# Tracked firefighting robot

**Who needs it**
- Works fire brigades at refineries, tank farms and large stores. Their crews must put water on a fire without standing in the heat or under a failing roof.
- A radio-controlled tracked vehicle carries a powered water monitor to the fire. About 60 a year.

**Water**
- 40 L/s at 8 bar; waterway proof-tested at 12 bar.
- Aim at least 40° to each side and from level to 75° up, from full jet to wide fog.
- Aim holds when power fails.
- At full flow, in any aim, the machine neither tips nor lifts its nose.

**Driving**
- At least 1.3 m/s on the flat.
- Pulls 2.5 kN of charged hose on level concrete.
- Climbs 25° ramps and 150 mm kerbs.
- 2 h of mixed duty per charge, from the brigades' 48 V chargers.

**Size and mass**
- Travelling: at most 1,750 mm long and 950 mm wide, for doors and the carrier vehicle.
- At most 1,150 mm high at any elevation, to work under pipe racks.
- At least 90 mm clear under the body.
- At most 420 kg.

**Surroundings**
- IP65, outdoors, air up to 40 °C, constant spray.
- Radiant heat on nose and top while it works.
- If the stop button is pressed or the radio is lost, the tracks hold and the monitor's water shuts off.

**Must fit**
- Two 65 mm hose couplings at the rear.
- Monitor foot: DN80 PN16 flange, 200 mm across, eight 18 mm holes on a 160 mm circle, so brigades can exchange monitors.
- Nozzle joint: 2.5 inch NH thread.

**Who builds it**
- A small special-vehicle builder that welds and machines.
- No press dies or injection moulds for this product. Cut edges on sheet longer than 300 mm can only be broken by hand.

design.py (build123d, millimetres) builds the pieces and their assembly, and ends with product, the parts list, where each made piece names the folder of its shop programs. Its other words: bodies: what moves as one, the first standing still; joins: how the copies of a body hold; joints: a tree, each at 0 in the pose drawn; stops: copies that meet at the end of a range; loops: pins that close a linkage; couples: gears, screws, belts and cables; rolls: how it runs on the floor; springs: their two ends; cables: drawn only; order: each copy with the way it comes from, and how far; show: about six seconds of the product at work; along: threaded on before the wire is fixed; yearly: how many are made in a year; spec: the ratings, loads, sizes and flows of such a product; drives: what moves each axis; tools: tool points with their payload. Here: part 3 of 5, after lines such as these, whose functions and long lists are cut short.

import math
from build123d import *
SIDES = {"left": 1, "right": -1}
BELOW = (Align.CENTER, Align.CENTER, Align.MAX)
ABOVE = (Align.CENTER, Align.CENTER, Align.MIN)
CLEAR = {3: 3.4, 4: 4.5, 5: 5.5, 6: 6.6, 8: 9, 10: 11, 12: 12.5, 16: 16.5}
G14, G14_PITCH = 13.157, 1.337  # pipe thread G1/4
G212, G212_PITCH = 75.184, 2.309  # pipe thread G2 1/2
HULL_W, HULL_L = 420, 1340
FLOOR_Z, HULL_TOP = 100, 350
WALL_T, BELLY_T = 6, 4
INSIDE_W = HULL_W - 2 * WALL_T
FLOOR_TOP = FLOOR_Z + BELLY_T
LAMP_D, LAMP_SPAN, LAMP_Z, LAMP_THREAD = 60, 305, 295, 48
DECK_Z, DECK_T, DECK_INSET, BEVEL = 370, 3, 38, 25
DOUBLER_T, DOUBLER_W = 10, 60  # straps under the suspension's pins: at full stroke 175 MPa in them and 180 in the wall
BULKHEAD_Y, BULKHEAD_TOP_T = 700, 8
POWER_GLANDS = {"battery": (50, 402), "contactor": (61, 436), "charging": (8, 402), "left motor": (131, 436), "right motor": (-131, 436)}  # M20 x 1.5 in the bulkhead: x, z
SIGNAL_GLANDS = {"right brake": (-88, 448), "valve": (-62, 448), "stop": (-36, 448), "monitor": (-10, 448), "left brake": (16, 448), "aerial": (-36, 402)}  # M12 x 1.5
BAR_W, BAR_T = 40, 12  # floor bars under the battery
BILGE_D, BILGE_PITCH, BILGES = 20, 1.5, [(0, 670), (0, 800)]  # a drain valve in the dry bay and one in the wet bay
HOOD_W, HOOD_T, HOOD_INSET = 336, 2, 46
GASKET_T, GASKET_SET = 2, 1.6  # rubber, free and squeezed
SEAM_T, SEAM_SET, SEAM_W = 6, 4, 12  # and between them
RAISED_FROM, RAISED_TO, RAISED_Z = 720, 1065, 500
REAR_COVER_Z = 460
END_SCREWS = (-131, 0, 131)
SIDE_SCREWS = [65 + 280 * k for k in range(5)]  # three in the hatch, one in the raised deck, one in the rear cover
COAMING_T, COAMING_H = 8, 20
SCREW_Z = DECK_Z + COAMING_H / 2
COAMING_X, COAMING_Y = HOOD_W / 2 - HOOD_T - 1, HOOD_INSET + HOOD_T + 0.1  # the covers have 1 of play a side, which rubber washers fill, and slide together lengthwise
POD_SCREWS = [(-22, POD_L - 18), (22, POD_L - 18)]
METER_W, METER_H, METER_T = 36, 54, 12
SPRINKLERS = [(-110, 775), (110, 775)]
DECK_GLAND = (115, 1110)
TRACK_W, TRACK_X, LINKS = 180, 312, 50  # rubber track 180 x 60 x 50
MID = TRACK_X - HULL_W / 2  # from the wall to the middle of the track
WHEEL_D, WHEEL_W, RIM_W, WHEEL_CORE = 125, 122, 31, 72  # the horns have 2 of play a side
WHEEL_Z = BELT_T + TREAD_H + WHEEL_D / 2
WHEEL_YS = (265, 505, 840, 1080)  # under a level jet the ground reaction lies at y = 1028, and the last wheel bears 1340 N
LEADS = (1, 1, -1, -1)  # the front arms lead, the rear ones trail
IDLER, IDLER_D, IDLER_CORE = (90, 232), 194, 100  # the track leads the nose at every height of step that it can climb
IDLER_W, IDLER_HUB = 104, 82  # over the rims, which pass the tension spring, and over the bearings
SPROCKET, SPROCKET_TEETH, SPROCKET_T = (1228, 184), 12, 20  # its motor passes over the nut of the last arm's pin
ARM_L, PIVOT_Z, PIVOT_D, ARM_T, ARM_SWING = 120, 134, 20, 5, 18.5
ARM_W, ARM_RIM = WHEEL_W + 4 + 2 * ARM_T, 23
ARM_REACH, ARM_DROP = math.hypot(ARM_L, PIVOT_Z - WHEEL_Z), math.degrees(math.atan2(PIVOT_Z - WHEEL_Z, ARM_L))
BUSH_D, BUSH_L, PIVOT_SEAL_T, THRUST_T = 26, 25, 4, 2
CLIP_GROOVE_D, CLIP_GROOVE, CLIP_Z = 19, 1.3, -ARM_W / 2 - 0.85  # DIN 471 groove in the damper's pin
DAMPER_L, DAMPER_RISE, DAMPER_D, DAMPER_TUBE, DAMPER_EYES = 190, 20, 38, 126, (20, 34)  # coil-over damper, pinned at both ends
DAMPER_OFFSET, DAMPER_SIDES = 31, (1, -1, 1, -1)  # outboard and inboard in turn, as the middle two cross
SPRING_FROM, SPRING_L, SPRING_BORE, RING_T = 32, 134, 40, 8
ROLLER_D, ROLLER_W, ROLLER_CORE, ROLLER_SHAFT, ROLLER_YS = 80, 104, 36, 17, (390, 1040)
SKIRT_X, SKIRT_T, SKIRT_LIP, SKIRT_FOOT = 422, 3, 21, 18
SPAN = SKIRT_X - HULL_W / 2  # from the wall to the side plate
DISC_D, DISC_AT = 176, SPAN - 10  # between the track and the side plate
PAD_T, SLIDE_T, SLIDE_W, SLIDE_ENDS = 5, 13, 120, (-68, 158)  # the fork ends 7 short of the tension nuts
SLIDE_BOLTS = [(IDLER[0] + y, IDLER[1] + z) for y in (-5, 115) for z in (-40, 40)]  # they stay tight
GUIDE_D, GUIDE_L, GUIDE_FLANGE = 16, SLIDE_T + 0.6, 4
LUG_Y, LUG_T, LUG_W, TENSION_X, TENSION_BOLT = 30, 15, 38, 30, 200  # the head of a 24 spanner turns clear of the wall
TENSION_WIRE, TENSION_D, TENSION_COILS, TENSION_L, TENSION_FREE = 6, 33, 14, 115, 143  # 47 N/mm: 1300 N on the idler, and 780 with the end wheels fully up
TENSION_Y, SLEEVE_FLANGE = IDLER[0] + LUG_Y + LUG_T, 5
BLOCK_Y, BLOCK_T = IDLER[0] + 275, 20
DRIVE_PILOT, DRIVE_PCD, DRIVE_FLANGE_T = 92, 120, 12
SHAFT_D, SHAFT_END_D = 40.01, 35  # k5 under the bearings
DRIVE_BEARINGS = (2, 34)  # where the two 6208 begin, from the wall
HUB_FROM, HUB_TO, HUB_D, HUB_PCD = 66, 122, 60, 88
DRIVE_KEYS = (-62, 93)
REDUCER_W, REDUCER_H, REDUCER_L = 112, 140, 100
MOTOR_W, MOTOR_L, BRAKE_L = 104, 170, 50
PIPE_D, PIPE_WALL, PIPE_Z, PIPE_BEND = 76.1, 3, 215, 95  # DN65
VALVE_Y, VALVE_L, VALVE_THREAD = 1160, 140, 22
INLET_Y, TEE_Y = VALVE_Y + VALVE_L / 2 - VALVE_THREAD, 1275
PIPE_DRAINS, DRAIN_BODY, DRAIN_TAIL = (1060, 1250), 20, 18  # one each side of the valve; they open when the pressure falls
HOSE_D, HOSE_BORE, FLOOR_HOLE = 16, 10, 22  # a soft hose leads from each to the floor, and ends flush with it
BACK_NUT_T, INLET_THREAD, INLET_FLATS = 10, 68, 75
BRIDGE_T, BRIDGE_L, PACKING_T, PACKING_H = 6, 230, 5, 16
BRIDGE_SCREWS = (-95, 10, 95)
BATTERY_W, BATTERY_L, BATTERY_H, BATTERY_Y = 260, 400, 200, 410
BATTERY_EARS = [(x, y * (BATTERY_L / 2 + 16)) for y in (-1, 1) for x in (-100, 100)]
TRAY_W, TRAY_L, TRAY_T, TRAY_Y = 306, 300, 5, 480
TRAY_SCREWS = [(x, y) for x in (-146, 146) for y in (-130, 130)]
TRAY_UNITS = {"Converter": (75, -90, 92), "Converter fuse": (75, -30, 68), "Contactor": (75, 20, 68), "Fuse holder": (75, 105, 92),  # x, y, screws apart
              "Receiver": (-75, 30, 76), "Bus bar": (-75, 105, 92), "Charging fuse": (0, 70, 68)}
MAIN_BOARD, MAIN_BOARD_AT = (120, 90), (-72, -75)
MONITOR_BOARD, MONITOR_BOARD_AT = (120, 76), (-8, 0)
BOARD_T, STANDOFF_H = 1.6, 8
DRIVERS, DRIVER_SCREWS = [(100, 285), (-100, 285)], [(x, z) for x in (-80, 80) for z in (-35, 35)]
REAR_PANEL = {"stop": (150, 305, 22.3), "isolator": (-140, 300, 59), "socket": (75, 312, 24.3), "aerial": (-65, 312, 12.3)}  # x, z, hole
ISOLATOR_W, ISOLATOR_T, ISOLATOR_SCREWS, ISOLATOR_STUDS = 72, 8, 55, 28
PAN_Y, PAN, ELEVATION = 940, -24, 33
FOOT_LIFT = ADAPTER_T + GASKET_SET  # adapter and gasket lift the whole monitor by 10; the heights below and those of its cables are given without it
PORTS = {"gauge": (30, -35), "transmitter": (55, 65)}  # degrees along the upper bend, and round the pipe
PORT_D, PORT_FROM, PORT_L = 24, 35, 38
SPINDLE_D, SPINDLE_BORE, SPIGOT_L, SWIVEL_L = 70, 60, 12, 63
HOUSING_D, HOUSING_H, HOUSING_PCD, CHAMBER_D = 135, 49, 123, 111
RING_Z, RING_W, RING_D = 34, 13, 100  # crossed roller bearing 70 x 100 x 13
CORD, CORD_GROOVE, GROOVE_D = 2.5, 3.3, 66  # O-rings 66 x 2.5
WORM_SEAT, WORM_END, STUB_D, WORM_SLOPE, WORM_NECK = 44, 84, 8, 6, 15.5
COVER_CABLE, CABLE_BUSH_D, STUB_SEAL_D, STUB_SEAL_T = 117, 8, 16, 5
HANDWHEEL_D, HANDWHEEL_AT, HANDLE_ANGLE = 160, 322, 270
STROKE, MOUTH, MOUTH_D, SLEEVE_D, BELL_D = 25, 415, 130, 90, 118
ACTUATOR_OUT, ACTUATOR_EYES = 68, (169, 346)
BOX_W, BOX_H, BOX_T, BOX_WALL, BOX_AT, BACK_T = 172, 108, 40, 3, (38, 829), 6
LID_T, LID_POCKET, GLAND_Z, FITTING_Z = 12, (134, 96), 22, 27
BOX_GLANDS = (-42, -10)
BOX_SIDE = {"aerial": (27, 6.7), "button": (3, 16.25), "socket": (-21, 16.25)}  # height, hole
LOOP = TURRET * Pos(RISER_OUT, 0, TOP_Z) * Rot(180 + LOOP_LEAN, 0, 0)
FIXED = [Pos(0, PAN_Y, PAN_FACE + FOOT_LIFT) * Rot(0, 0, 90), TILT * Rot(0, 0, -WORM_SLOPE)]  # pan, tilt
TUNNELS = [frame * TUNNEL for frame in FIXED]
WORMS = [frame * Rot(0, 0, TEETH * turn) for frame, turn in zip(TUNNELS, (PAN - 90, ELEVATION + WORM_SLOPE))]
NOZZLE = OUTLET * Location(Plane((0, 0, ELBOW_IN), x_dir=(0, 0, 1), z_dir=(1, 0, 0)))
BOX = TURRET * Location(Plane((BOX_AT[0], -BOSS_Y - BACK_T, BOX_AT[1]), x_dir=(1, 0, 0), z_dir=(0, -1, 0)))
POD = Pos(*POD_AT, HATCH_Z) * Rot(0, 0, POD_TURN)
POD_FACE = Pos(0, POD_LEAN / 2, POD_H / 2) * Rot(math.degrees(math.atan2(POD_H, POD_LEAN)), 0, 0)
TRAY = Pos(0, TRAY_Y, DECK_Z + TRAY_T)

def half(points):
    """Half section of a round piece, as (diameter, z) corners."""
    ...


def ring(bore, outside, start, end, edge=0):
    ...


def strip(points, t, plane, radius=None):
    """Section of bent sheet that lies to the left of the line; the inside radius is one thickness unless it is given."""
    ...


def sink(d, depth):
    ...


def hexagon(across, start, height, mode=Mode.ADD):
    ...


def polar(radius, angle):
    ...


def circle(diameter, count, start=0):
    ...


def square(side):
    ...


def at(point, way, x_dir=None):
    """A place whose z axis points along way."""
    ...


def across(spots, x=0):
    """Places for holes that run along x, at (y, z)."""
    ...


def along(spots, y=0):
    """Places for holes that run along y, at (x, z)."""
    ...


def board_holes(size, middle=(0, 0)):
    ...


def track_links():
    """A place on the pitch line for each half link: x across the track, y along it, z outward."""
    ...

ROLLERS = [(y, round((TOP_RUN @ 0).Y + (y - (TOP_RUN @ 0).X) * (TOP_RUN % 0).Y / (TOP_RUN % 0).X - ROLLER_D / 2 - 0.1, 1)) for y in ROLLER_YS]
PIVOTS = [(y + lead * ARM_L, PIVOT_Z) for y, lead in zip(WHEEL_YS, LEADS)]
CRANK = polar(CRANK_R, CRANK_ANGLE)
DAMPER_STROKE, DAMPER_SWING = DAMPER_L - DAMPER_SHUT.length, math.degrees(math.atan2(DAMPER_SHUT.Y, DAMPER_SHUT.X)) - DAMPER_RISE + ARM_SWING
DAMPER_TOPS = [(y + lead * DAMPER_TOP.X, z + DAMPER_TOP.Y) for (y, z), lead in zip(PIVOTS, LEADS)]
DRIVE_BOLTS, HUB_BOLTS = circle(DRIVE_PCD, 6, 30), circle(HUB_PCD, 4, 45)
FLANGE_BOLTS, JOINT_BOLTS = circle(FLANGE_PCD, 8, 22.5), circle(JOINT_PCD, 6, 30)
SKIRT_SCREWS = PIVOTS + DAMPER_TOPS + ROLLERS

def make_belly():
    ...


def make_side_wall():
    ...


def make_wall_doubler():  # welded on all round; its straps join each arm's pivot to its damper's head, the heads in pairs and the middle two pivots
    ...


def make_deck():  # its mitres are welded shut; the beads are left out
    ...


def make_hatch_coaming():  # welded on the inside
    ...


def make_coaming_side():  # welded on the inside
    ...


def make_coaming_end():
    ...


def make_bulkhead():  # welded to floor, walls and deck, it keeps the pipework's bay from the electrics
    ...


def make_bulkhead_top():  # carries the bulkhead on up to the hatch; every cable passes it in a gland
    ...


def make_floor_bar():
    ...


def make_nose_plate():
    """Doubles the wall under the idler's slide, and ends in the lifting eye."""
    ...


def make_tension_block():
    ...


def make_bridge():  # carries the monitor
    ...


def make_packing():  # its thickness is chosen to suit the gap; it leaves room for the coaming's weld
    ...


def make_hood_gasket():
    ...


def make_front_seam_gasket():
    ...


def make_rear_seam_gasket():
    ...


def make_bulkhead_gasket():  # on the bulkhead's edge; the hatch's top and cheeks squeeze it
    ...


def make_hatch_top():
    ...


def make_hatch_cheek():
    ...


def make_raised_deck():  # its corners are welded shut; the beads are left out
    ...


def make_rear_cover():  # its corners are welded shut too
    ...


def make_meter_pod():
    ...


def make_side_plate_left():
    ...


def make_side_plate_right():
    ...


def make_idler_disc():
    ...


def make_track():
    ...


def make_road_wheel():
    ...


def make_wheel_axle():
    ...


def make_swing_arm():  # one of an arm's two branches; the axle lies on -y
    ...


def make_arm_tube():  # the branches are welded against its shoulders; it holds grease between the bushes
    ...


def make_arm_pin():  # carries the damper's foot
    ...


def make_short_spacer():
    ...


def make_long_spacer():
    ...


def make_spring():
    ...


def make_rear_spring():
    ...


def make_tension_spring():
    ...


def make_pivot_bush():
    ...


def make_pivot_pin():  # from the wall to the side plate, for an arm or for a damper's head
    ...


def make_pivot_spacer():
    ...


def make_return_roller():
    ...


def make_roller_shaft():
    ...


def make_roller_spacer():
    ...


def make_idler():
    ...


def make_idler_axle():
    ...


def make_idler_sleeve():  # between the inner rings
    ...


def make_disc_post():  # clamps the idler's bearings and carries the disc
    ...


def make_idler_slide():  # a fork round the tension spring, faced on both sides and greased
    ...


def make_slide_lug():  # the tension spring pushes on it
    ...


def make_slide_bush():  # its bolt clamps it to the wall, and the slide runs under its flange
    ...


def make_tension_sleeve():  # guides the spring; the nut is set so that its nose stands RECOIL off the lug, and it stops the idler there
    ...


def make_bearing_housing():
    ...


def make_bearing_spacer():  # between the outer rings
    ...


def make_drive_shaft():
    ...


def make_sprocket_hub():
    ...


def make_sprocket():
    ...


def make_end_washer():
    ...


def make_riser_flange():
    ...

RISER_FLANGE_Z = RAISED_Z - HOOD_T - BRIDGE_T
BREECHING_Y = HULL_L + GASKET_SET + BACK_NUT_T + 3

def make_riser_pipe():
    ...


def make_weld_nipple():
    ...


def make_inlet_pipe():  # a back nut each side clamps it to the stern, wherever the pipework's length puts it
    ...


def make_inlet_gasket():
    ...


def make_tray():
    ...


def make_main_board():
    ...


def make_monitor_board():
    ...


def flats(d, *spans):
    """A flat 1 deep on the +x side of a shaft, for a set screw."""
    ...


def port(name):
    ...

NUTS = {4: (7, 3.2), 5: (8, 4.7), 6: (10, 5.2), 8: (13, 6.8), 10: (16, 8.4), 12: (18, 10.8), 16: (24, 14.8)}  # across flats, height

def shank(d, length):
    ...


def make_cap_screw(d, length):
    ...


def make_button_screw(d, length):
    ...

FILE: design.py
def make_countersunk_screw(d, length):
    with BuildPart() as screw:
        revolve(half([*shank(d, length), (d, -0.62 * d), (2.24 * d, 0), (0, 0)]), Axis.Z)
        hexagon({4: 2.5, 5: 3, 6: 4}[d], -0.44 * d, d, Mode.SUBTRACT)
    return screw.part


def make_hex_bolt(d, length):
    with BuildPart() as bolt:
        revolve(half([*shank(d, length), (d, 0), (0, 0)]), Axis.Z)
        hexagon(NUTS[d][0], 0, 0.64 * d)
    return bolt.part


def make_stud(d, length):
    with BuildPart() as stud:
        revolve(half([*shank(d, length), (d, 0), (0, 0)]), Axis.Z)
    return stud.part


def make_dowel(d, length):
    with BuildPart() as dowel:
        revolve(ring(0, d, 0, length, 0.1 * d), Axis.Z)
    return dowel.part


def make_set_screw(d, length):
    with BuildPart() as screw:
        revolve(half([*shank(d, length), (d, 0), (0, 0)]), Axis.Z)
        hexagon(d / 2, -0.39 * length, d, Mode.SUBTRACT)
    return screw.part


def make_tapping_screw(length):
    with BuildPart() as screw:
        revolve(half([(0, -length), (0.8, -length), (3.9, 3.1 - length), (3.9, 0), (7.4, 0), (7.4, 3.2, 1.3), (0, 3.2)]), Axis.Z)
        for turn in (0, 90):
            with Locations(Pos(0, 0, 1.5) * Rot(0, 0, turn)):
                Box(4, 0.9, 2, align=ABOVE, mode=Mode.SUBTRACT)
    return screw.part


def make_nut(d, flats_apart=None, height=None, nylon=False):
    flats_apart, height = (flats_apart, height) if height else NUTS[d]
    with BuildPart() as nut:
        hexagon(flats_apart, 0, height)
        if nylon:
            revolve(half([(0, height), (0.94 * flats_apart, height), (0.8 * flats_apart, height + 0.3 * d), (0, height + 0.3 * d)]), Axis.Z)
        Hole(d / 2)
    return nut.part


def make_slotted_nut(thread, outside, height, slot):
    with BuildPart() as nut:
        revolve(ring(thread, outside, 0, height), Axis.Z)
        with PolarLocations(outside / 2, 4, 45):
            Box(slot - 1, slot, height, align=ABOVE, mode=Mode.SUBTRACT)
    return nut.part


def make_ring(bore, outside, width):
    """A washer, shim, bush or seal."""
    with BuildPart() as part:
        revolve(ring(bore, outside, 0, width), Axis.Z)
    return part.part


def make_bearing(bore, outside, width):
    """Inner and outer ring of a sealed ball bearing."""
    parting = bore + 0.32 * (outside - bore)
    return make_ring(bore, parting, width), make_ring(parting + 0.6, outside, width)


def make_crossed_roller_bearing():
    rollers, reach, middle = 84.2, 3.5, RING_W / 2
    with BuildPart() as inner:
        revolve(half([(SPINDLE_D, 0, -0.6), (rollers - 0.5, 0), (rollers - 0.5, middle - reach), (rollers, middle - reach), (rollers + 2 * reach, middle), (rollers, middle + reach), (rollers - 0.5, middle + reach),
                      (rollers - 0.5, RING_W), (SPINDLE_D, RING_W, -0.6)]), Axis.Z)
    with BuildPart() as outer:
        revolve(half([(rollers + 0.5, 0), (RING_D, 0, -0.6), (RING_D, RING_W, -0.6), (rollers + 0.5, RING_W), (rollers + 0.5, middle + reach), (rollers + 0.5 + 2 * reach, middle), (rollers + 0.5, middle - reach)]), Axis.Z)
    return inner.part, outer.part


def make_o_ring(bore, cord=CORD):
    with BuildPart() as seal:
        Torus((bore + cord) / 2, cord / 2)
    return seal.part


def make_key(width, height, length):
    with BuildPart() as key:
        with BuildSketch():
            SlotOverall(length, width)
        extrude(amount=height)
    return key.part


def make_circlip(bore, outside, gap, t):
    with BuildPart() as clip:
        revolve(ring(bore, outside, 0, t), Axis.Z)
        Box(gap, outside, 10, align=(Align.CENTER, Align.MAX, Align.CENTER), mode=Mode.SUBTRACT)
    return clip.part


def make_shaft_circlip():
    inner, back, lug, gap = CLIP_GROOVE_D / 2, 2.6, 4, 3.6
    side = (gap + lug) / 2
    with BuildPart() as clip:
        with BuildSketch() as flat:
            with Locations((0, 0.2 * back)):
                Circle(inner + 0.8 * back)
            with Locations((-side, -0.6 * inner), (side, -0.6 * inner)):
                Rectangle(lug, inner + lug, align=(Align.CENTER, Align.MAX))
            Circle(inner + lug, mode=Mode.INTERSECT)
            Circle(inner, mode=Mode.SUBTRACT)
            Rectangle(gap, inner + 2 * lug, align=(Align.CENTER, Align.MAX), mode=Mode.SUBTRACT)
            fillet(flat.vertices(), 0.15 * back)
            with Locations(*[(x, -math.sqrt((inner + lug / 2) ** 2 - side ** 2)) for x in (-side, side)]):
                Circle(1, mode=Mode.SUBTRACT)  # for the pliers
        extrude(amount=1.2)
    return clip.part


def make_standoff():
    with BuildPart() as standoff:
        hexagon(5.5, 0, STANDOFF_H)
        Cylinder(1.5, 6, align=BELOW)
        with Locations((0, 0, STANDOFF_H)):
            sink(3, 6)
    return standoff.part


def make_fitting(corners, flats_apart=0, height=0, bore=0, bore_to=0):
    """A round bought fitting, from its half section and the hexagon that stands on z = 0."""
    with BuildPart() as fitting:
        if flats_apart:
            hexagon(flats_apart, 0, height)
        revolve(half(corners), Axis.Z)
        if bore:
            with Locations((0, 0, bore_to)):
                sink(bore, bore_to - corners[0][1])
    return fitting.part


def make_gland():
    return make_fitting([(0, -10), (20, -10), (20, 7), (24, 7), (24, 24, 5), (0, 24)], 24, 4, 13, 24)


def make_small_gland(lead):  # closed on its lead
    return make_fitting([(0, -8), (12, -8), (12, 5), (15, 5), (15, 19, 4), (0, 19)], 15, 3.5, lead, 19)


def make_boot(neck, inside, length, lead):  # its lip is stretched 6 % over the neck, and its sleeve grips the lead
    lip, outside = round(0.94 * neck, 1), inside + 4
    return make_fitting([(lip, 0), (outside, 0, 1), (outside, length, 3), (lead + 4, length), (lead + 4, length + 8), (lead, length + 8), (lead, length - 2), (inside, length - 2), (inside, 4), (lip, 4)])


def make_bilge_valve():  # screwed in from inside, flush with the belly
    with BuildPart() as valve:
        add(make_fitting([(0, -BELLY_T), (BILGE_D, -BELLY_T), (BILGE_D, 8), (0, 8)], 24, 6, 8, 5))
        with along([(0, 2.5)]):
            Hole(4 / 2)
    return valve.part


def make_drain_valve():
    tail, end = HOSE_BORE + 0.6, DRAIN_BODY + DRAIN_TAIL
    with BuildPart() as valve:
        revolve(half([(0, -6), (G14, -6, -1), (G14, DRAIN_BODY), (tail, DRAIN_BODY), (tail, end, -1), (0, end)]), Axis.Z)
        hexagon(17, 1, DRAIN_BODY - 1)
        with Locations((0, 0, end)):
            sink(7, DRAIN_TAIL)
    return valve.part


def make_floor_grommet():  # its flange lies inside
    return make_fitting([(0, -BELLY_T), (FLOOR_HOLE + 0.4, -BELLY_T, -0.6), (FLOOR_HOLE + 0.4, 0), (30, 0), (30, 2.5, 1), (0, 2.5)], bore=HOSE_D - 0.4, bore_to=2.5)


def make_hose_clip():
    with BuildPart() as clip:
        revolve(ring(HOSE_D - 0.6, HOSE_D + 0.8, -4.5, 4.5), Axis.Z)
        with Locations((HOSE_D / 2 + 4, 0)):
            Box(8, 16, 9)  # the screw's housing
    return clip.part


def make_cable_bush():
    return make_fitting([(0, -6), (CABLE_BUSH_D + 0.2, -6, -0.6), (CABLE_BUSH_D + 0.2, 0), (12, 0), (12, 2.5, 1), (0, 2.5)], bore=4.2, bore_to=2.5)


def make_grease_nipple():
    return make_fitting([(0, -5.5), (6, -5.5), (6, 3), (4.6, 4), (4.6, 6.5), (6.5, 8.3, 1.5), (4, 10.5), (0, 10.5)], 7, 3)


def make_drain_plug():
    with BuildPart() as plug:
        revolve(half([(0, -12), (G14, -12, -1), (G14, 0), (18, 0), (18, 3, -0.5), (0, 3)]), Axis.Z)
        hexagon(6, -4, 8, Mode.SUBTRACT)
    return plug.part


def make_gauge():
    return make_fitting([(0, -11), (G14, -11, -1), (G14, 12), (46, 12, 3), (46, 28), (50, 28), (50, 38, 2), (40, 38), (40, 36), (42, 36), (42, 34), (0, 34)], 14, 8)


def make_gauge_dial():
    with BuildPart() as dial:
        Cylinder(42 / 2, 2, align=ABOVE)
        with Locations((0, 6, 2)):
            Box(1.2, 24, 0.8, align=ABOVE)  # pointer
    return dial.part


def make_transmitter():
    return make_fitting([(0, -11), (G14, -11, -1), (G14, 0), (22, 0), (22, 38, 2), (14, 38), (14, 48), (0, 48)], 24, 9)


def make_sprinkler():
    return make_fitting([(0, -22), (G14, -22, -1), (G14, 1), (15, 1), (15, 12), (9, 15), (20, 17), (20, 19), (0, 19)], 19, 7, 6, 12)


def make_hose_tee():
    with BuildPart() as tee:
        revolve(half([(0, -7), (G14, -7), (G14, 20), (0, 20)]), Axis.Z)
        hexagon(17, 0, 6)
        with Locations((0, 0, 18)):
            Cylinder(7, 44, rotation=(90, 0, 0))
            Cylinder(3, 44, rotation=(90, 0, 0), mode=Mode.SUBTRACT)
            sink(7, 25)
    return tee.part


def make_lamp_body():
    return make_fitting([(0, -32), (LAMP_THREAD - 6, -32), (LAMP_THREAD, -26), (LAMP_THREAD, 0), (LAMP_D, 0), (LAMP_D, 6, 2.5), (LAMP_D - 9, 6), (LAMP_D - 9, 1), (0, 1)])


def make_lamp_lens():
    with BuildPart() as lens:
        revolve(ring(0, LAMP_D - 9, 1, 5), Axis.Z)
        with Locations(*[(*spot, 5) for spot in [(0, 0), *circle(32, 6)]]):
            Cone(2.5, 7.3, 3, align=BELOW, mode=Mode.SUBTRACT)  # seven reflector cups
    return lens.part


def make_stop_button():
    return make_fitting([(0, -47), (21, -47), (21, -13), (22, -13), (22, 0), (29.5, 0), (29.5, 11, -1), (0, 11)])


def make_stop_head():
    return make_fitting([(0, 11), (22, 11), (22, 20), (40, 22), (40, 39, 8), (0, 39)])


def make_isolator():
    with BuildPart() as switch:
        with BuildSketch():
            RectangleRounded(ISOLATOR_W, ISOLATOR_W, 8)
        extrude(amount=ISOLATOR_T)
        revolve(half([(0, -22), (58, -22, -1), (58, 18, 4), (0, 18)]), Axis.Z)
        with Locations((0, 0, 18)):
            Box(12, 52, 16, align=ABOVE)
        with Locations(*[(x * ISOLATOR_STUDS / 2, 0, -22) for x in (-1, 1)]):
            Cylinder(5, 22, align=BELOW)  # M10 terminals
        with Locations(*square(ISOLATOR_SCREWS)):
            Hole(CLEAR[5] / 2)
    return switch.part


def make_panel_socket(thread, cap, depth):
    return make_fitting([(0, -depth), (thread, -depth, -0.8), (thread, 0), (cap, 0), (cap, 3), (cap - 3, 3), (cap - 3, 5), (cap, 5), (cap, 0.6 * cap, 1.5), (0, 0.6 * cap)])


def make_push_button():
    return make_fitting([(0, -24), (16, -24, -0.8), (16, 0), (19, 0), (19, 3, -1), (14, 3), (14, 6, 2), (0, 6)])


def make_aerial(thread, length, lean):
    with BuildPart() as aerial:
        revolve(half([(0, -12), (thread, -12), (thread, 0), (thread + 5, 0), (thread + 5, 20), (0, 20)]), Axis.Z)
        with Locations(Pos(0, 0, 20) * Rot(-lean, 0, 0)):
            Sphere(thread / 2 + 3)
            Cone(thread / 2 + 1.5, thread / 2, length, align=ABOVE)
    return aerial.part


def make_meter():
    with BuildPart() as meter:
        Box(METER_W, METER_H, METER_T + 1, align=ABOVE)
        chamfer(meter.edges().group_by(Axis.Z)[-1], 0.8)
    return meter.part


def make_battery():
    with BuildPart() as pack:
        Box(BATTERY_W, BATTERY_L, BATTERY_H, align=ABOVE)
        fillet(pack.edges().filter_by(Axis.Z), 8)
        Box(BATTERY_W - 30, BATTERY_L + 60, 4, align=ABOVE)
        with Locations(*BATTERY_EARS):
            Hole(CLEAR[8] / 2)
        with Locations(*[(x, 170, BATTERY_H) for x in (-70, 70)]):
            Cylinder(10, 14, align=ABOVE)  # plug-in terminals
        for y in (-120, 110):
            extrude(strip([(70, BATTERY_H), (70, BATTERY_H + 36), (-70, BATTERY_H + 36), (-70, BATTERY_H)], 6, Plane.XZ.offset(-y)), 10, both=True)  # handles
    return pack.part


# The damper stands along z from its foot, at full length; its pins lie along x
PISTON_T, DAMPER_ROD = 12, 12
PISTON_TOP, SPRING_TO = DAMPER_TUBE - 10, SPRING_FROM + SPRING_L


def damper_eye(z, width):
    with across([(0, z)]):
        Cylinder(15, width)
        Cylinder(PIVOT_D / 2, width, mode=Mode.SUBTRACT)


def make_damper_body():
    with BuildPart() as body:
        revolve(half([(0, 12), (DAMPER_EYES[0] - 2, 12), (DAMPER_EYES[0] - 2, 17), (DAMPER_D, 17, -1), (DAMPER_D, DAMPER_TUBE, -1), (DAMPER_ROD + 0.1, DAMPER_TUBE), (DAMPER_ROD + 0.1, PISTON_TOP), (32, PISTON_TOP),
                      (32, 24), (0, 24)]), Axis.Z)
        damper_eye(0, DAMPER_EYES[0])
    return body.part


def make_damper_rod():
    buffer, low = DAMPER_TUBE + DAMPER_STROKE, PISTON_TOP - PISTON_T
    with BuildPart() as rod:
        revolve(half([(0, low), (31.9, low), (31.9, PISTON_TOP), (DAMPER_ROD, PISTON_TOP), (DAMPER_ROD, buffer), (30, buffer, 3), (30, SPRING_TO - 6), (SPRING_BORE - 1, SPRING_TO - 6, -1), (SPRING_BORE - 1, SPRING_TO),
                      (60, SPRING_TO), (60, SPRING_TO + 5, -1), (22, SPRING_TO + 6), (22, DAMPER_L - 11), (0, DAMPER_L - 11)]), Axis.Z)  # piston, rubber buffer and spring seat
        damper_eye(DAMPER_L, DAMPER_EYES[1])
    return rod.part


def make_motor_driver():
    with BuildPart() as driver:
        Box(180, 90, 3, align=ABOVE)
        Box(144, 90, 40, align=ABOVE)
        with Locations((0, -15, 40)), GridLocations(12, 0, 12, 1):
            Box(3, 60, 10, align=ABOVE)  # fins
        with Locations(*DRIVER_SCREWS):
            Hole(CLEAR[4] / 2)
    return driver.part


def make_tray_unit(name, depth, height, studs=0):
    apart = TRAY_UNITS[name][2]
    with BuildPart() as unit:
        with BuildSketch():
            RectangleRounded(apart - 14, depth, min(depth / 2 - 1, 6))
        extrude(amount=height)
        Box(apart + 12, 16, 3, align=ABOVE)
        with Locations((-apart / 2, 0), (apart / 2, 0)):
            Hole(CLEAR[4] / 2)
        if studs:
            with Locations((-studs, 0, height), (studs, 0, height)):
                Cylinder(4, 10, align=ABOVE)
    return unit.part


# The reducer and its motor, about the output shaft; the motor lies along -x
MOTOR_AXIS = at((-REDUCER_L, 0, -WALL_T - REDUCER_W / 2), (-1, 0, 0), (0, 1, 0))
MOTOR_SCREWS = square(82)


def make_reducer_case():
    with BuildPart() as case:
        with Locations((0, 0, -WALL_T)):
            Box(REDUCER_H, REDUCER_H, REDUCER_W, align=BELOW)
        chamfer(case.edges().filter_by(Axis.Z), 18)
        with Locations(MOTOR_AXIS):
            Cylinder(48, REDUCER_L - REDUCER_H / 2, align=BELOW)
            Box(MOTOR_W, MOTOR_W, 14, align=BELOW)
            sink(30.2, REDUCER_L)
            with Locations((0, 0, -19.9)):
                sink(52.2, 16.2)
            with Locations(*MOTOR_SCREWS):
                sink(8, 14)
        Hole(56.2 / 2)
        with Locations((0, 0, -WALL_T - 9.9)):
            sink(90.2, 24.2)
        with Locations(*[(*spot, -WALL_T) for spot in DRIVE_BOLTS]):
            sink(10, 21)
    return case.part


def make_reducer_output():
    with BuildPart() as sleeve:
        revolve(ring(SHAFT_END_D, 56, -WALL_T - REDUCER_W, -WALL_T - 0.5), Axis.Z)
        revolve(ring(50, 90, -WALL_T - 34, -WALL_T - 10), Axis.Z)
        Box(SHAFT_END_D / 2 + 3.3, 10, 3 * REDUCER_W, align=(Align.MIN, Align.CENTER, Align.CENTER), mode=Mode.SUBTRACT)
    return sleeve.part


def make_reducer_input():
    with BuildPart() as shaft:
        revolve(ring(0, 30, 29 - REDUCER_L, -2), Axis.Z)
        revolve(ring(0, 52, -36, -20), Axis.Z)
        hexagon(17.05, -42, 42, Mode.SUBTRACT)
    return shaft.part


def make_motor_stator():
    with BuildPart() as stator:
        Box(MOTOR_W, MOTOR_W, 10, align=ABOVE)
        revolve(half([(0, 10), (96, 10), (96, 24), (100, 24), (100, MOTOR_L - 14), (96, MOTOR_L - 14), (96, MOTOR_L), (0, MOTOR_L)]), Axis.Z)
        revolve(half([(0, 0), (20.2, 0), (20.2, 24), (57, 24), (57, MOTOR_L - 24), (20.2, MOTOR_L - 24), (20.2, MOTOR_L), (0, MOTOR_L)]), Axis.Z, mode=Mode.SUBTRACT)
        with Locations(*MOTOR_SCREWS):
            Hole(CLEAR[8] / 2)
    return stator.part


def make_motor_rotor():
    with BuildPart() as rotor:
        revolve(half([(0, 0), (20, 0), (20, 24.3), (56, 24.3), (56, MOTOR_L - 24.3), (20, MOTOR_L - 24.3), (20, MOTOR_L + 36), (0, MOTOR_L + 36)]), Axis.Z)
        hexagon(17, -40, 40)
    return rotor.part


def make_brake():
    return make_fitting([(20.2, MOTOR_L), (100, MOTOR_L), (100, MOTOR_L + BRAKE_L, 6), (0, MOTOR_L + BRAKE_L), (0, MOTOR_L + 40), (20.2, MOTOR_L + 40)])


def make_gear_motor():
    """Its face lies on z = 0 and the shaft points to -z."""
    with BuildPart() as motor:
        revolve(half([(8.2, -2.5), (25, -2.5), (25, 0), (42, 0), (42, 50), (41, 50), (41.8, 52), (41.8, 117, 1.2), (38, 117), (38, 131), (0, 131), (0, 8), (8.2, 8)]), Axis.Z)
        with Locations(*[at((*spot, 0), (0, 0, -1)) for spot in circle(32, 4)]):
            sink(4, 8)
    return motor.part


def make_gear_motor_shaft():
    with BuildPart() as shaft:
        revolve(ring(0, STUB_D, -22, 8, 0.4), Axis.Z)
        flats(STUB_D, (-22, -6))
    return shaft.part


def make_handwheel():
    rim, dish = HANDWHEEL_D / 2 - 8, 22
    with BuildPart() as wheel:
        revolve(ring(12, 28, 0, 20, 1), Axis.Z)
        revolve(half([(2 * rim + x * 16, dish + z * 8, 7) for x, z in ((-1, -1), (1, -1), (1, 1), (-1, 1))]), Axis.Z)
        for angle in (60, 180, 300):
            start, end = Vector(*polar(10, angle), 10), Vector(*polar(rim, angle), dish - 1)
            with Locations(at(start, end - start)):
                Cylinder(5, (end - start).length, align=ABOVE)
        add(Pos(*polar(rim, HANDLE_ANGLE), dish + 2) * Solid.revolve(half([(0, 0), (10, 0), (10, 16), (20, 44, 30), (16, 64, 6), (0, 64)]), 360, Axis.Z))
        with Locations((0, 0, 20)):
            sink(12, 20)
        with across([(0, 10)], 14):
            sink(4, 10)
    return wheel.part


def make_knob():
    with BuildPart() as knob:
        revolve(half([(STUB_D, 0), (18, 0), (18, 14), (40, 16), (40, 26, 3), (0, 26), (0, 16), (STUB_D, 16)]), Axis.Z)
        with PolarLocations(23, 6):
            Hole(7)
        with across([(0, 8)], 9):
            sink(4, 9)
    return knob.part


def actuator_eye(z):
    with Locations(Pos(0, 0, z) * Rot(0, 90, 0)):
        Cylinder(7, 8)
        Cylinder(CLEAR[5] / 2, 8, mode=Mode.SUBTRACT)


def make_actuator_case():
    with BuildPart() as case:
        revolve(half([(0, 184), (28, 184, 2), (28, 236), (24, 240), (24, 288, 1.5), (12.2, 288), (12.2, 275), (16.2, 275), (16.2, 265 - STROKE), (0, 265 - STROKE)]), Axis.Z)
        with Locations((0, 0, ACTUATOR_EYES[0] + 4)):
            Box(8, 10, 12, align=ABOVE)
        actuator_eye(ACTUATOR_EYES[0])
    return case.part


def make_actuator_rod():
    with BuildPart() as rod:
        revolve(half([(0, 265), (16, 265), (16, 275), (12, 275), (12, ACTUATOR_EYES[1] - 12), (0, ACTUATOR_EYES[1] - 12)]), Axis.Z)
        with Locations((0, 0, ACTUATOR_EYES[1] - 4)):
            Box(8, 8, 9, align=BELOW)
        actuator_eye(ACTUATOR_EYES[1])
    return rod.part


def make_pipe_elbow():
    with BuildPart() as elbow:
        with BuildSketch():
            Circle(PIPE_D / 2)
            Circle(PIPE_D / 2 - PIPE_WALL, mode=Mode.SUBTRACT)
        revolve(axis=Axis((0, PIPE_BEND, 0), (1, 0, 0)), revolution_arc=90)
    return elbow.part

def make_valve_body():
    with BuildPart() as body:
        Sphere(60)
        with Locations(Rot(90, 0, 0)):
            Cylinder(46, VALVE_L)
            Cylinder(62 / 2, VALVE_L, mode=Mode.SUBTRACT)
        Cylinder(22, 78, align=ABOVE)
        Sphere(50.1, mode=Mode.SUBTRACT)
        Cylinder(9.1, 78, align=ABOVE, mode=Mode.SUBTRACT)
        with Locations(*[at((0, y * VALVE_L / 2, 0), (0, y, 0)) for y in (-1, 1)]):
            sink(G212, VALVE_THREAD + 3)
    return body.part


def make_valve_ball():
    with BuildPart() as ball:
        Sphere(50)
        Cylinder(9, 100, align=ABOVE)
        Cylinder(62 / 2, VALVE_L, rotation=(90, 0, 0), mode=Mode.SUBTRACT)
    return ball.part


def make_valve_drive():
    with BuildPart() as drive:
        with Locations((0, 0, 78)):
            Box(96, 120, 90, align=ABOVE)
        fillet(drive.edges().filter_by(Axis.Z), 14)
        Cylinder(9.1, 101, align=ABOVE, mode=Mode.SUBTRACT)
    return drive.part


BREECHING_LEGS = [Pos(0, 0, 60) * Rot(20, turn, 0) for turn in (-32, 32)]  # they rise, to clear a ramp of 30 degrees


def make_breeching():
    with BuildPart() as body:
        revolve(half([(0, 0), (94, 0), (94, 28), (84, 32), (84, 60), (0, 60)]), Axis.Z)
        with Locations((0, 0, 60)):
            Sphere(47)
        for leg in BREECHING_LEGS:
            add(leg * Solid.revolve(half([(0, 0), (78, 0), (78, 88), (98, 92), (98, 116, 3), (86, 116), (86, 124), (0, 124)]), 360, Axis.Z))
            with Locations(*[leg * Pos(0, y, 124) for y in (-38, 38)]):
                Box(22, 8, 24)  # claws of the coupling
        with Locations(*BREECHING_LEGS):
            Cylinder(65 / 2, 140, align=ABOVE, mode=Mode.SUBTRACT)
        with Locations((0, 0, 60)):
            Sphere(38, mode=Mode.SUBTRACT)
            sink(66, 60)
        Cylinder(G212 / 2, 31, align=ABOVE, mode=Mode.SUBTRACT)
    return body.part


# ---- Places
def wall(side, spot, out=0):
    """On the outside of a hull wall at (y, z), with z pointing outward."""
    return at((side * (HULL_W / 2 + out), *spot), (side, 0, 0), (0, 1, 0))


def rear_panel(name):
    return at((REAR_PANEL[name][0], HULL_L, REAR_PANEL[name][1]), (0, 1, 0), (-1, 0, 0))


def up(z):
    return Pos(0, 0, z)


def down(z):
    """Turned over, at that height."""
    return Pos(0, 0, z) * Rot(180, 0, 0)


def radial(radius, z):
    """Facing +x, as a key or a set screw does."""
    return at((radius, 0, z), (1, 0, 0), (0, 0, 1))


SIGNS = list(SIDES.values())
STATIONS = [wall(side, pivot) for side in SIGNS for pivot in PIVOTS]
PINS = [wall(side, spot) for side in SIGNS for spot in PIVOTS + DAMPER_TOPS]
ARMS = [Pos(side * TRACK_X, *pivot) * Rot(0, 0, 90 - 90 * lead) * Rot(ARM_DROP, 0, 0) for side in SIGNS for pivot, lead in zip(PIVOTS, LEADS)]
SHIFTS = [side * lead * outboard * DAMPER_OFFSET for side in SIGNS for lead, outboard in zip(LEADS, DAMPER_SIDES)]
DAMPERS = [arm * Pos(x, *CRANK) * Rot(DAMPER_RISE - ARM_DROP - 90, 0, 0) for arm, x in zip(ARMS, SHIFTS)]
ARM_PINS = [at((arm * Pos(0, *CRANK)).position, (arm.position.X, 0, 0), (0, 1, 0)) for arm in ARMS]
DAMPER_EYE_PLACES = [(damper * at((0, 0, z), (x, 0, 0), (0, 0, 1)), width / 2 + 0.1) for z, width in zip((0, DAMPER_L), DAMPER_EYES) for damper, x in zip(DAMPERS, SHIFTS)]  # z points to the nearer branch
WHEELS = [wall(side, (y, WHEEL_Z), MID) for side in SIGNS for y in WHEEL_YS]
ROLLER_PLACES = [wall(side, spot) for side in SIGNS for spot in ROLLERS]
IDLERS = [wall(side, IDLER) for side in SIGNS]
TENSIONERS = [at((side * (HULL_W / 2 + TENSION_X), TENSION_Y, IDLER[1]), (0, 1, 0), (0, 0, 1)) for side in SIGNS]
DRIVES = [wall(side, SPROCKET) for side in SIGNS]
REARMOST_CORE = max((place.position for place in track_links()[::2]), key=lambda p: p.Y)
SHAFTS = [frame * Rot(0, 0, side * math.degrees(math.atan2(REARMOST_CORE.Z - SPROCKET[1], REARMOST_CORE.Y - SPROCKET[0]))) for side, frame in zip(SIGNS, DRIVES)]
LAMPS = [at((side * LAMP_SPAN / 2, 0, LAMP_Z), (0, -1, 0), (1, 0, 0)) for side in SIGNS]
BATTERY = Pos(0, BATTERY_Y, FLOOR_TOP + BAR_T)
DRIVER_PLACES = [at((x, BULKHEAD_Y - BELLY_T, z), (0, -1, 0), (1, 0, 0)) for x, z in DRIVERS]
BOARDS = [(TRAY, MAIN_BOARD, MAIN_BOARD_AT), (BOX, MONITOR_BOARD, MONITOR_BOARD_AT)]
VALVE = Pos(0, VALVE_Y, PIPE_Z)
DRAINS = [Pos(0, y) * down(PIPE_Z - PIPE_D / 2) for y in PIPE_DRAINS]
INLET = at((0, INLET_Y, PIPE_Z), (0, 1, 0), (0, 0, 1))
STERN = at((0, HULL_L, PIPE_Z), (0, 1, 0), (1, 0, 0))
BREECHING = STERN * up(BREECHING_Y - HULL_L)
BASE = Pos(0, PAN_Y, RAISED_Z + FOOT_LIFT)
REVERSED = [frame * Rot(180, 0, 0) for frame in WORMS]
COUPLINGS = [frame * up(WORM_END + 0.5) for frame in (*WORMS, REVERSED[1])]
HANDWHEEL = REVERSED[1] * up(HANDWHEEL_AT)
KNOB = REVERSED[0] * up(WORM_END - 15)
SHELL = BOX * up(GASKET_SET)
LID = SHELL * up(BOX_T + GASKET_SET)
GLANDS = [Pos(*DECK_GLAND, REAR_COVER_Z), *[SHELL * at((x, -BOX_H / 2, GLAND_Z), (0, -1, 0), (1, 0, 0)) for x in BOX_GLANDS]]
BOX_FITTINGS = {name: SHELL * at((BOX_W / 2, y, FITTING_Z), (1, 0, 0), (0, 0, -1)) for name, (y, _) in BOX_SIDE.items()}
GAUGE, TRANSMITTER = (LOOP * port(name) * up(PORT_FROM + PORT_L) for name in PORTS)
ACTUATOR = NOZZLE * Pos(ACTUATOR_OUT, 0, 0)


def copies(places, piece):
    return [place * piece for place in places]


def each(frames, *places):
    return [frame * place for frame in frames for place in places]


if __name__ == "__main__":
    wheel_inner, wheel_outer = make_bearing(20, 47, 14)
    idler_inner, idler_outer = make_bearing(25, 52, 15)
    roller_inner, roller_outer = make_bearing(17, 35, 10)
    drive_inner, drive_outer = make_bearing(40, 80, 18)
    worm_inner, worm_outer = make_bearing(12, 28, 8)
    swivel_inner, swivel_outer = make_crossed_roller_bearing()
    wheel_seats = each(WHEELS, up(-WHEEL_W / 2), up(WHEEL_W / 2 - 14))
    idler_seats = each(IDLERS, up(MID - IDLER_HUB / 2), up(MID + IDLER_HUB / 2 - 15))
    roller_seats = each(ROLLER_PLACES, up(MID - ROLLER_W / 2), up(MID + ROLLER_W / 2 - 10))
    drive_seats = each(DRIVES, *map(up, DRIVE_BEARINGS))
    worm_seats = each(TUNNELS, up(-WORM_SEAT - 8), up(WORM_SEAT))
    coamings = [Pos(side * (COAMING_X - COAMING_T / 2), 0, SCREW_Z) * Rot(0, 90 - 90 * side, 0) for side in SIGNS]
    in_bulkhead = lambda glands: [at((x, BULKHEAD_Y, z), (0, 1, 0), (1, 0, 0)) for x, z in glands.values()]
    tube_ends = each(STATIONS, down(MID - ARM_W / 2), up(MID + ARM_W / 2))
    slide_bolts = [wall(side, spot) for side in SIGNS for spot in SLIDE_BOLTS]
    spring_seats = each(DAMPERS, up(SPRING_FROM))
    studs = lambda angles, z: each(FIXED, *[Pos(*polar(HOUSING_PCD / 2, a), z) for a in angles])
    board_posts = [frame * Pos(*spot) for frame, size, middle in BOARDS for spot in board_holes(size, middle)]
    hood_screws = [at((x, y, SCREW_Z), (0, way, 0)) for y, way in ((HOOD_INSET, -1), (HULL_L - HOOD_INSET, 1)) for x in END_SCREWS]
    skirt_screws = [at((side * HOOD_W / 2, y, SCREW_Z), (side, 0, 0)) for side in SIGNS for y in SIDE_SCREWS]
    joint_screws = [Pos(*spot) for spot in JOINT_BOLTS]
    assembly = Compound(children=[
        Pos() * make_belly(),  # Belly-1
        *copies([Pos(INSIDE_W / 2, 0, 0), Pos(-HULL_W / 2, 0, 0)], make_side_wall()),  # Side wall
        *copies([Pos(HULL_W / 2, 0, 0), Pos(-HULL_W / 2 - DOUBLER_T, 0, 0)], make_wall_doubler()),  # Wall doubler
        Pos(0, HULL_L / 2, DECK_Z) * make_deck(),  # Deck-1
        *copies(coamings, make_hatch_coaming()),  # Hatch coaming
        *copies(coamings, make_coaming_side()),  # Coaming side
        *copies([Pos(0, y, SCREW_Z) for y in (COAMING_Y + COAMING_T / 2, HULL_L - COAMING_Y - COAMING_T / 2)], make_coaming_end()),  # Coaming end
        Pos(0, BULKHEAD_Y, 0) * make_bulkhead(),  # Bulkhead-1
        Pos(0, BULKHEAD_Y, 0) * make_bulkhead_top(),  # Bulkhead top-1
        Pos(0, BULKHEAD_Y - BULKHEAD_TOP_T / 2, 0) * make_bulkhead_gasket(),  # Bulkhead gasket-1
        *copies(in_bulkhead(POWER_GLANDS), make_gland()),  # Power gland
        *copies(in_bulkhead(SIGNAL_GLANDS), make_small_gland(6)),  # Signal gland
        *copies([Pos(0, BATTERY_Y + y, FLOOR_TOP) for _, y in BATTERY_EARS[::2]], make_floor_bar()),  # Floor bar
        *copies([Pos(HULL_W / 2, 0, 0), Pos(-HULL_W / 2 - PAD_T, 0, 0)], make_nose_plate()),  # Nose plate
        *copies([Pos(side * (HULL_W / 2 + PAD_T), BLOCK_Y + BLOCK_T / 2, IDLER[1]) * Rot(0, 90 - 90 * side, 0) for side in SIGNS], make_tension_block()),  # Tension block
        *copies([Pos(x, TRAY_Y + y) * down(DECK_Z - DECK_T) for x, y in TRAY_SCREWS], make_nut(4)),  # Deck nut
        *copies([Pos(*spot, FLOOR_TOP) for spot in BILGES], make_bilge_valve()),  # Bilge valve
        Pos(0, PAN_Y, 0) * make_bridge(),  # Bridge-1
        *copies([Pos(side * (COAMING_X - COAMING_T - PACKING_T / 2), PAN_Y, SCREW_Z) for side in SIGNS], make_packing()),  # Packing
        *copies([at((side * COAMING_X, PAN_Y + y, SCREW_Z), (side, 0, 0)) for side in SIGNS for y in BRIDGE_SCREWS], make_countersunk_screw(6, 20)),  # Bridge screw
        Pos(0, HULL_L / 2, DECK_Z) * make_hood_gasket(),  # Hood gasket-1
        Pos() * make_hatch_top(),  # Hatch top-1
        *copies([Pos(HOOD_W / 2 - HOOD_T, 0, 0), Pos(-HOOD_W / 2, 0, 0)], make_hatch_cheek()),  # Hatch cheek
        Pos() * make_raised_deck(),  # Raised deck-1
        Pos(0, RAISED_FROM, 0) * make_front_seam_gasket(),  # Front seam gasket-1
        Pos(0, RAISED_TO + SEAM_T, 0) * make_rear_seam_gasket(),  # Rear seam gasket-1
        Pos() * make_rear_cover(),  # Rear cover-1
        *copies(each(skirt_screws, up(COAMING_X - HOOD_W / 2)), make_ring(8.4, 14, 1.2)),  # Hood washer
        *copies(hood_screws + skirt_screws, make_button_screw(8, 10)),  # Hood screw
        POD * make_meter_pod(),  # Meter pod-1
        POD * POD_FACE * up(-METER_T) * make_meter(),  # Charge meter-1
        *copies([POD * Pos(*spot) * down(-HOOD_T) for spot in POD_SCREWS], make_tapping_screw(16)),  # Pod screw
        *copies(LAMPS, make_lamp_body()),  # Headlight body
        *copies(LAMPS, make_lamp_lens()),  # Headlight lens
        *copies(each(LAMPS, down(-BELLY_T)), make_nut(LAMP_THREAD, 55, 6)),  # Headlight nut
        *copies([Pos(side * TRACK_X, 0, 0) for side in SIGNS], make_track()),  # Track
        *copies(PINS, make_pivot_pin()),  # Pivot pin
        *copies(each(PINS, down(-WALL_T)), make_nut(16, nylon=True)),  # Pivot nut
        *copies(PINS, make_pivot_spacer()),  # Pivot spacer
        *copies(each(ARMS, Pos(-ARM_W / 2, 0), Pos(ARM_W / 2 - ARM_T, 0)), make_swing_arm()),  # Swing arm
        *copies(each(STATIONS, up(MID)), make_arm_tube()),  # Arm tube
        *copies(each(tube_ends, down(-PIVOT_SEAL_T)), make_pivot_bush()),  # Pivot bush
        *copies(each(tube_ends, down(0)), make_ring(PIVOT_D - 0.3, BUSH_D + 0.2, PIVOT_SEAL_T)),  # Pivot seal
        *copies(tube_ends, make_ring(PIVOT_D + 0.2, 34, THRUST_T)),  # Thrust washer
        *copies(ARM_PINS, make_arm_pin()),  # Arm pin
        *copies(each(ARM_PINS, up(CLIP_Z - 0.6)), make_shaft_circlip()),  # Arm pin circlip
        *copies([eye * up(gap) for eye, gap in DAMPER_EYE_PLACES], make_short_spacer()),  # Short spacer
        *copies([eye * down(-gap) for eye, gap in DAMPER_EYE_PLACES], make_long_spacer()),  # Long spacer
        *copies(DAMPERS, make_damper_body()),  # Damper body
        *copies(DAMPERS, make_damper_rod()),  # Damper rod
        *copies(each(DAMPERS, up(SPRING_FROM - RING_T)), make_slotted_nut(DAMPER_D, 60, RING_T, 6)),  # Preload ring
        *copies(spring_seats[0:3] + spring_seats[4:7], make_spring()),  # Spring
        *copies(spring_seats[3::4], make_rear_spring()),  # Rear spring
        *copies(WHEELS, make_road_wheel()),  # Road wheel
        *copies(WHEELS, make_wheel_axle()),  # Wheel axle
        *copies(wheel_seats, wheel_inner),  # Wheel bearing inner ring
        *copies(wheel_seats, wheel_outer),  # Wheel bearing outer ring
        *copies(each(WHEELS, down(-WHEEL_W / 2), up(WHEEL_W / 2)), make_ring(20, 28, 2)),  # Wheel shim
        *copies(each(WHEELS, down(-ARM_W / 2), up(ARM_W / 2)), make_button_screw(10, 20)),  # Axle screw
        *copies(ROLLER_PLACES, make_roller_shaft()),  # Roller shaft
        *copies(each(ROLLER_PLACES, down(-WALL_T)), make_nut(12, nylon=True)),  # Roller nut
        *copies(each(ROLLER_PLACES, up(MID)), make_return_roller()),  # Return roller
        *copies(roller_seats, roller_inner),  # Roller bearing inner ring
        *copies(roller_seats, roller_outer),  # Roller bearing outer ring
        *copies(ROLLER_PLACES, make_roller_spacer()),  # Roller spacer
        *copies([Pos(HULL_W / 2 + PAD_T, *IDLER), Pos(-HULL_W / 2 - PAD_T - SLIDE_T, *IDLER)], make_idler_slide()),  # Idler slide
        *copies(IDLERS, make_idler_axle()),  # Idler axle
        *copies([Pos(side * (HULL_W / 2 + PAD_T), IDLER[0] + LUG_Y, IDLER[1]) * Rot(0, 90 - 90 * side, 0) for side in SIGNS], make_slide_lug()),  # Slide lug
        *copies(each(slide_bolts, up(PAD_T)), make_slide_bush()),  # Slide bush
        *copies(each(slide_bolts, up(PAD_T + GUIDE_L + GUIDE_FLANGE)), make_ring(10.5, 20, 2)),  # Slide washer
        *copies(each(slide_bolts, up(PAD_T + GUIDE_L + GUIDE_FLANGE + 2)), make_hex_bolt(10, 45)),  # Slide bolt
        *copies(each(slide_bolts, down(-WALL_T)), make_nut(10, nylon=True)),  # Slide nut
        *copies(TENSIONERS, make_tension_spring()),  # Tension spring
        *copies(TENSIONERS, make_tension_sleeve()),  # Tension sleeve
        *copies(each(TENSIONERS, up(BLOCK_Y + BLOCK_T - TENSION_Y)), make_hex_bolt(16, TENSION_BOLT)),  # Tension bolt
        *copies(each(TENSIONERS, *[up(TENSION_L + SLEEVE_FLANGE + k * NUTS[16][1]) for k in (0, 1)]), make_nut(16)),  # Tension nut
        *copies(each(IDLERS, up(MID)), make_idler()),  # Idler
        *copies(idler_seats, idler_inner),  # Idler bearing inner ring
        *copies(idler_seats, idler_outer),  # Idler bearing outer ring
        *copies(each(IDLERS, up(MID)), make_idler_sleeve()),  # Idler sleeve
        *copies(IDLERS, make_disc_post()),  # Disc post
        *copies(each(IDLERS, up(DISC_AT)), make_idler_disc()),  # Idler disc
        *copies(each(IDLERS, up(DISC_AT + SKIRT_T)), make_button_screw(10, 16)),  # Disc screw
        Pos(SKIRT_X, 0, 0) * make_side_plate_left(),  # Side plate left-1
        Pos(-SKIRT_X, 0, 0) * make_side_plate_right(),  # Side plate right-1
        *copies([wall(side, spot, SPAN + SKIRT_T) for side in SIGNS for spot in SKIRT_SCREWS], make_button_screw(8, 16)),  # Side plate screw
        *copies(DRIVES, make_bearing_housing()),  # Bearing housing
        *copies(each(DRIVES, *[Pos(*spot, DRIVE_FLANGE_T) for spot in DRIVE_BOLTS]), make_cap_screw(10, 35)),  # Drive screw
        *copies(drive_seats, drive_inner),  # Drive bearing inner ring
        *copies(drive_seats, drive_outer),  # Drive bearing outer ring
        *copies(DRIVES, make_bearing_spacer()),  # Bearing spacer
        *copies(each(DRIVES, up(DRIVE_BEARINGS[0] - 2.5)), make_circlip(70, 83.5, 10, 2.5)),  # Drive circlip
        *copies(each(DRIVES, up(DRIVE_BEARINGS[1] + 20)), make_ring(40, 62.2, 7)),  # Shaft seal
        *copies(SHAFTS, make_drive_shaft()),  # Drive shaft
        *copies(each(SHAFTS, *[radial(SHAFT_END_D / 2 - 5, z) for z in DRIVE_KEYS]), make_key(10, 8, 50)),  # Drive key
        *copies(SHAFTS, make_sprocket_hub()),  # Sprocket hub
        *copies(each(SHAFTS, up(MID)), make_sprocket()),  # Sprocket
        *copies(each(SHAFTS, *[Pos(*spot, MID + SPROCKET_T / 2) for spot in HUB_BOLTS]), make_cap_screw(10, 35)),  # Sprocket screw
        *copies(each(SHAFTS, up(HUB_TO)), make_end_washer()),  # End washer
        *copies(each(SHAFTS, up(HUB_TO + 6)), make_cap_screw(12, 25)),  # End screw
        *copies(DRIVES, make_reducer_case()),  # Reducer case
        *copies(SHAFTS, make_reducer_output()),  # Reducer output
        *copies(each(DRIVES, MOTOR_AXIS), make_reducer_input()),  # Reducer input
        *copies(each(DRIVES, MOTOR_AXIS), make_motor_stator()),  # Track motor stator
        *copies(each(DRIVES, MOTOR_AXIS), make_motor_rotor()),  # Track motor rotor
        *copies(each(DRIVES, MOTOR_AXIS), make_brake()),  # Track motor brake
        *copies(each(DRIVES, *[MOTOR_AXIS * Pos(*spot, 10) for spot in MOTOR_SCREWS]), make_cap_screw(8, 20)),  # Track motor screw
        Pos(0, PAN_Y, RISER_FLANGE_Z) * make_riser_flange(),  # Riser flange-1
        Pos(0, PAN_Y, PIPE_Z + PIPE_BEND) * make_riser_pipe(),  # Riser pipe-1
        Pos(0, PAN_Y, PIPE_Z + PIPE_BEND) * make_pipe_elbow(),  # Pipe elbow-1
        at((0, PAN_Y + PIPE_BEND, PIPE_Z), (0, 1, 0)) * make_weld_nipple(),  # Weld nipple-1
        VALVE * make_valve_body(),  # Valve body-1
        VALVE * make_valve_ball(),  # Valve ball-1
        VALVE * make_valve_drive(),  # Valve drive-1
        INLET * make_inlet_pipe(),  # Inlet pipe-1
        Pos(0, TEE_Y, PIPE_Z + 39) * Rot(0, 0, 90) * make_hose_tee(),  # Hose tee-1
        STERN * make_inlet_gasket(),  # Inlet gasket-1
        *copies([STERN * down(-BELLY_T), STERN * up(GASKET_SET)], make_nut(G212, 90, BACK_NUT_T)),  # Back nut
        *copies(DRAINS, make_drain_valve()),  # Drain valve
        *copies(each(DRAINS, up(DRAIN_BODY)), make_ring(HOSE_BORE, HOSE_D, PIPE_Z - PIPE_D / 2 - DRAIN_BODY - FLOOR_Z)),  # Drain hose
        *copies(each(DRAINS, up(DRAIN_BODY + DRAIN_TAIL / 2)), make_hose_clip()),  # Hose clip
        *copies([Pos(0, y, FLOOR_TOP) for y in PIPE_DRAINS], make_floor_grommet()),  # Floor grommet
        BREECHING * make_breeching(),  # Breeching-1
        *copies([Pos(*spot, RAISED_Z) for spot in SPRINKLERS], make_sprinkler()),  # Sprinkler
        *copies([Pos(*spot) * down(RAISED_Z - HOOD_T) for spot in SPRINKLERS], make_nut(G14, 19, 6)),  # Sprinkler nut
        BATTERY * make_battery(),  # Battery-1
        *copies([BATTERY * Pos(*spot, 4) for spot in BATTERY_EARS], make_cap_screw(8, 12)),  # Battery screw
        *copies(DRIVER_PLACES, make_motor_driver()),  # Motor driver
        *copies(each(DRIVER_PLACES, *[Pos(*spot, 3) for spot in DRIVER_SCREWS]), make_cap_screw(4, 8)),  # Driver screw
        TRAY * make_tray(),  # Tray-1
        *copies([TRAY * Pos(*spot) for spot in TRAY_SCREWS], make_cap_screw(4, 12)),  # Tray screw
        TRAY * Pos(*TRAY_UNITS["Converter"][:2]) * make_tray_unit("Converter", 74, 32),  # Converter-1
        TRAY * Pos(*TRAY_UNITS["Contactor"][:2]) * make_tray_unit("Contactor", 54, 56, 14),  # Contactor-1
        TRAY * Pos(*TRAY_UNITS["Fuse holder"][:2]) * make_tray_unit("Fuse holder", 30, 22, 25),  # Fuse holder-1
        TRAY * Pos(*TRAY_UNITS["Converter fuse"][:2]) * make_tray_unit("Converter fuse", 24, 18, 14),  # Converter fuse-1
        TRAY * Pos(*TRAY_UNITS["Charging fuse"][:2]) * make_tray_unit("Charging fuse", 24, 18, 14),  # Charging fuse-1
        TRAY * Pos(*TRAY_UNITS["Receiver"][:2]) * make_tray_unit("Receiver", 40, 20),  # Receiver-1
        TRAY * Pos(*TRAY_UNITS["Bus bar"][:2]) * make_tray_unit("Bus bar", 24, 16, 25),  # Bus bar-1
        *copies([TRAY * Pos(x + k * apart / 2, y, 3) for x, y, apart in TRAY_UNITS.values() for k in (-1, 1)], make_cap_screw(4, 8)),  # Unit screw
        TRAY * Pos(*MAIN_BOARD_AT, STANDOFF_H) * make_main_board(),  # Main board-1
        BOX * Pos(*MONITOR_BOARD_AT, STANDOFF_H) * make_monitor_board(),  # Monitor board-1
        *copies(board_posts, make_standoff()),  # Standoff
        *copies(each(board_posts, up(STANDOFF_H + BOARD_T)), make_cap_screw(3, 6)),  # Board screw
        rear_panel("stop") * make_stop_button(),  # Stop button-1
        rear_panel("stop") * make_stop_head(),  # Stop button head-1
        rear_panel("isolator") * make_isolator(),  # Isolator-1
        *copies([rear_panel("isolator") * Pos(*spot, ISOLATOR_T) for spot in square(ISOLATOR_SCREWS)], make_cap_screw(5, 20)),  # Isolator screw
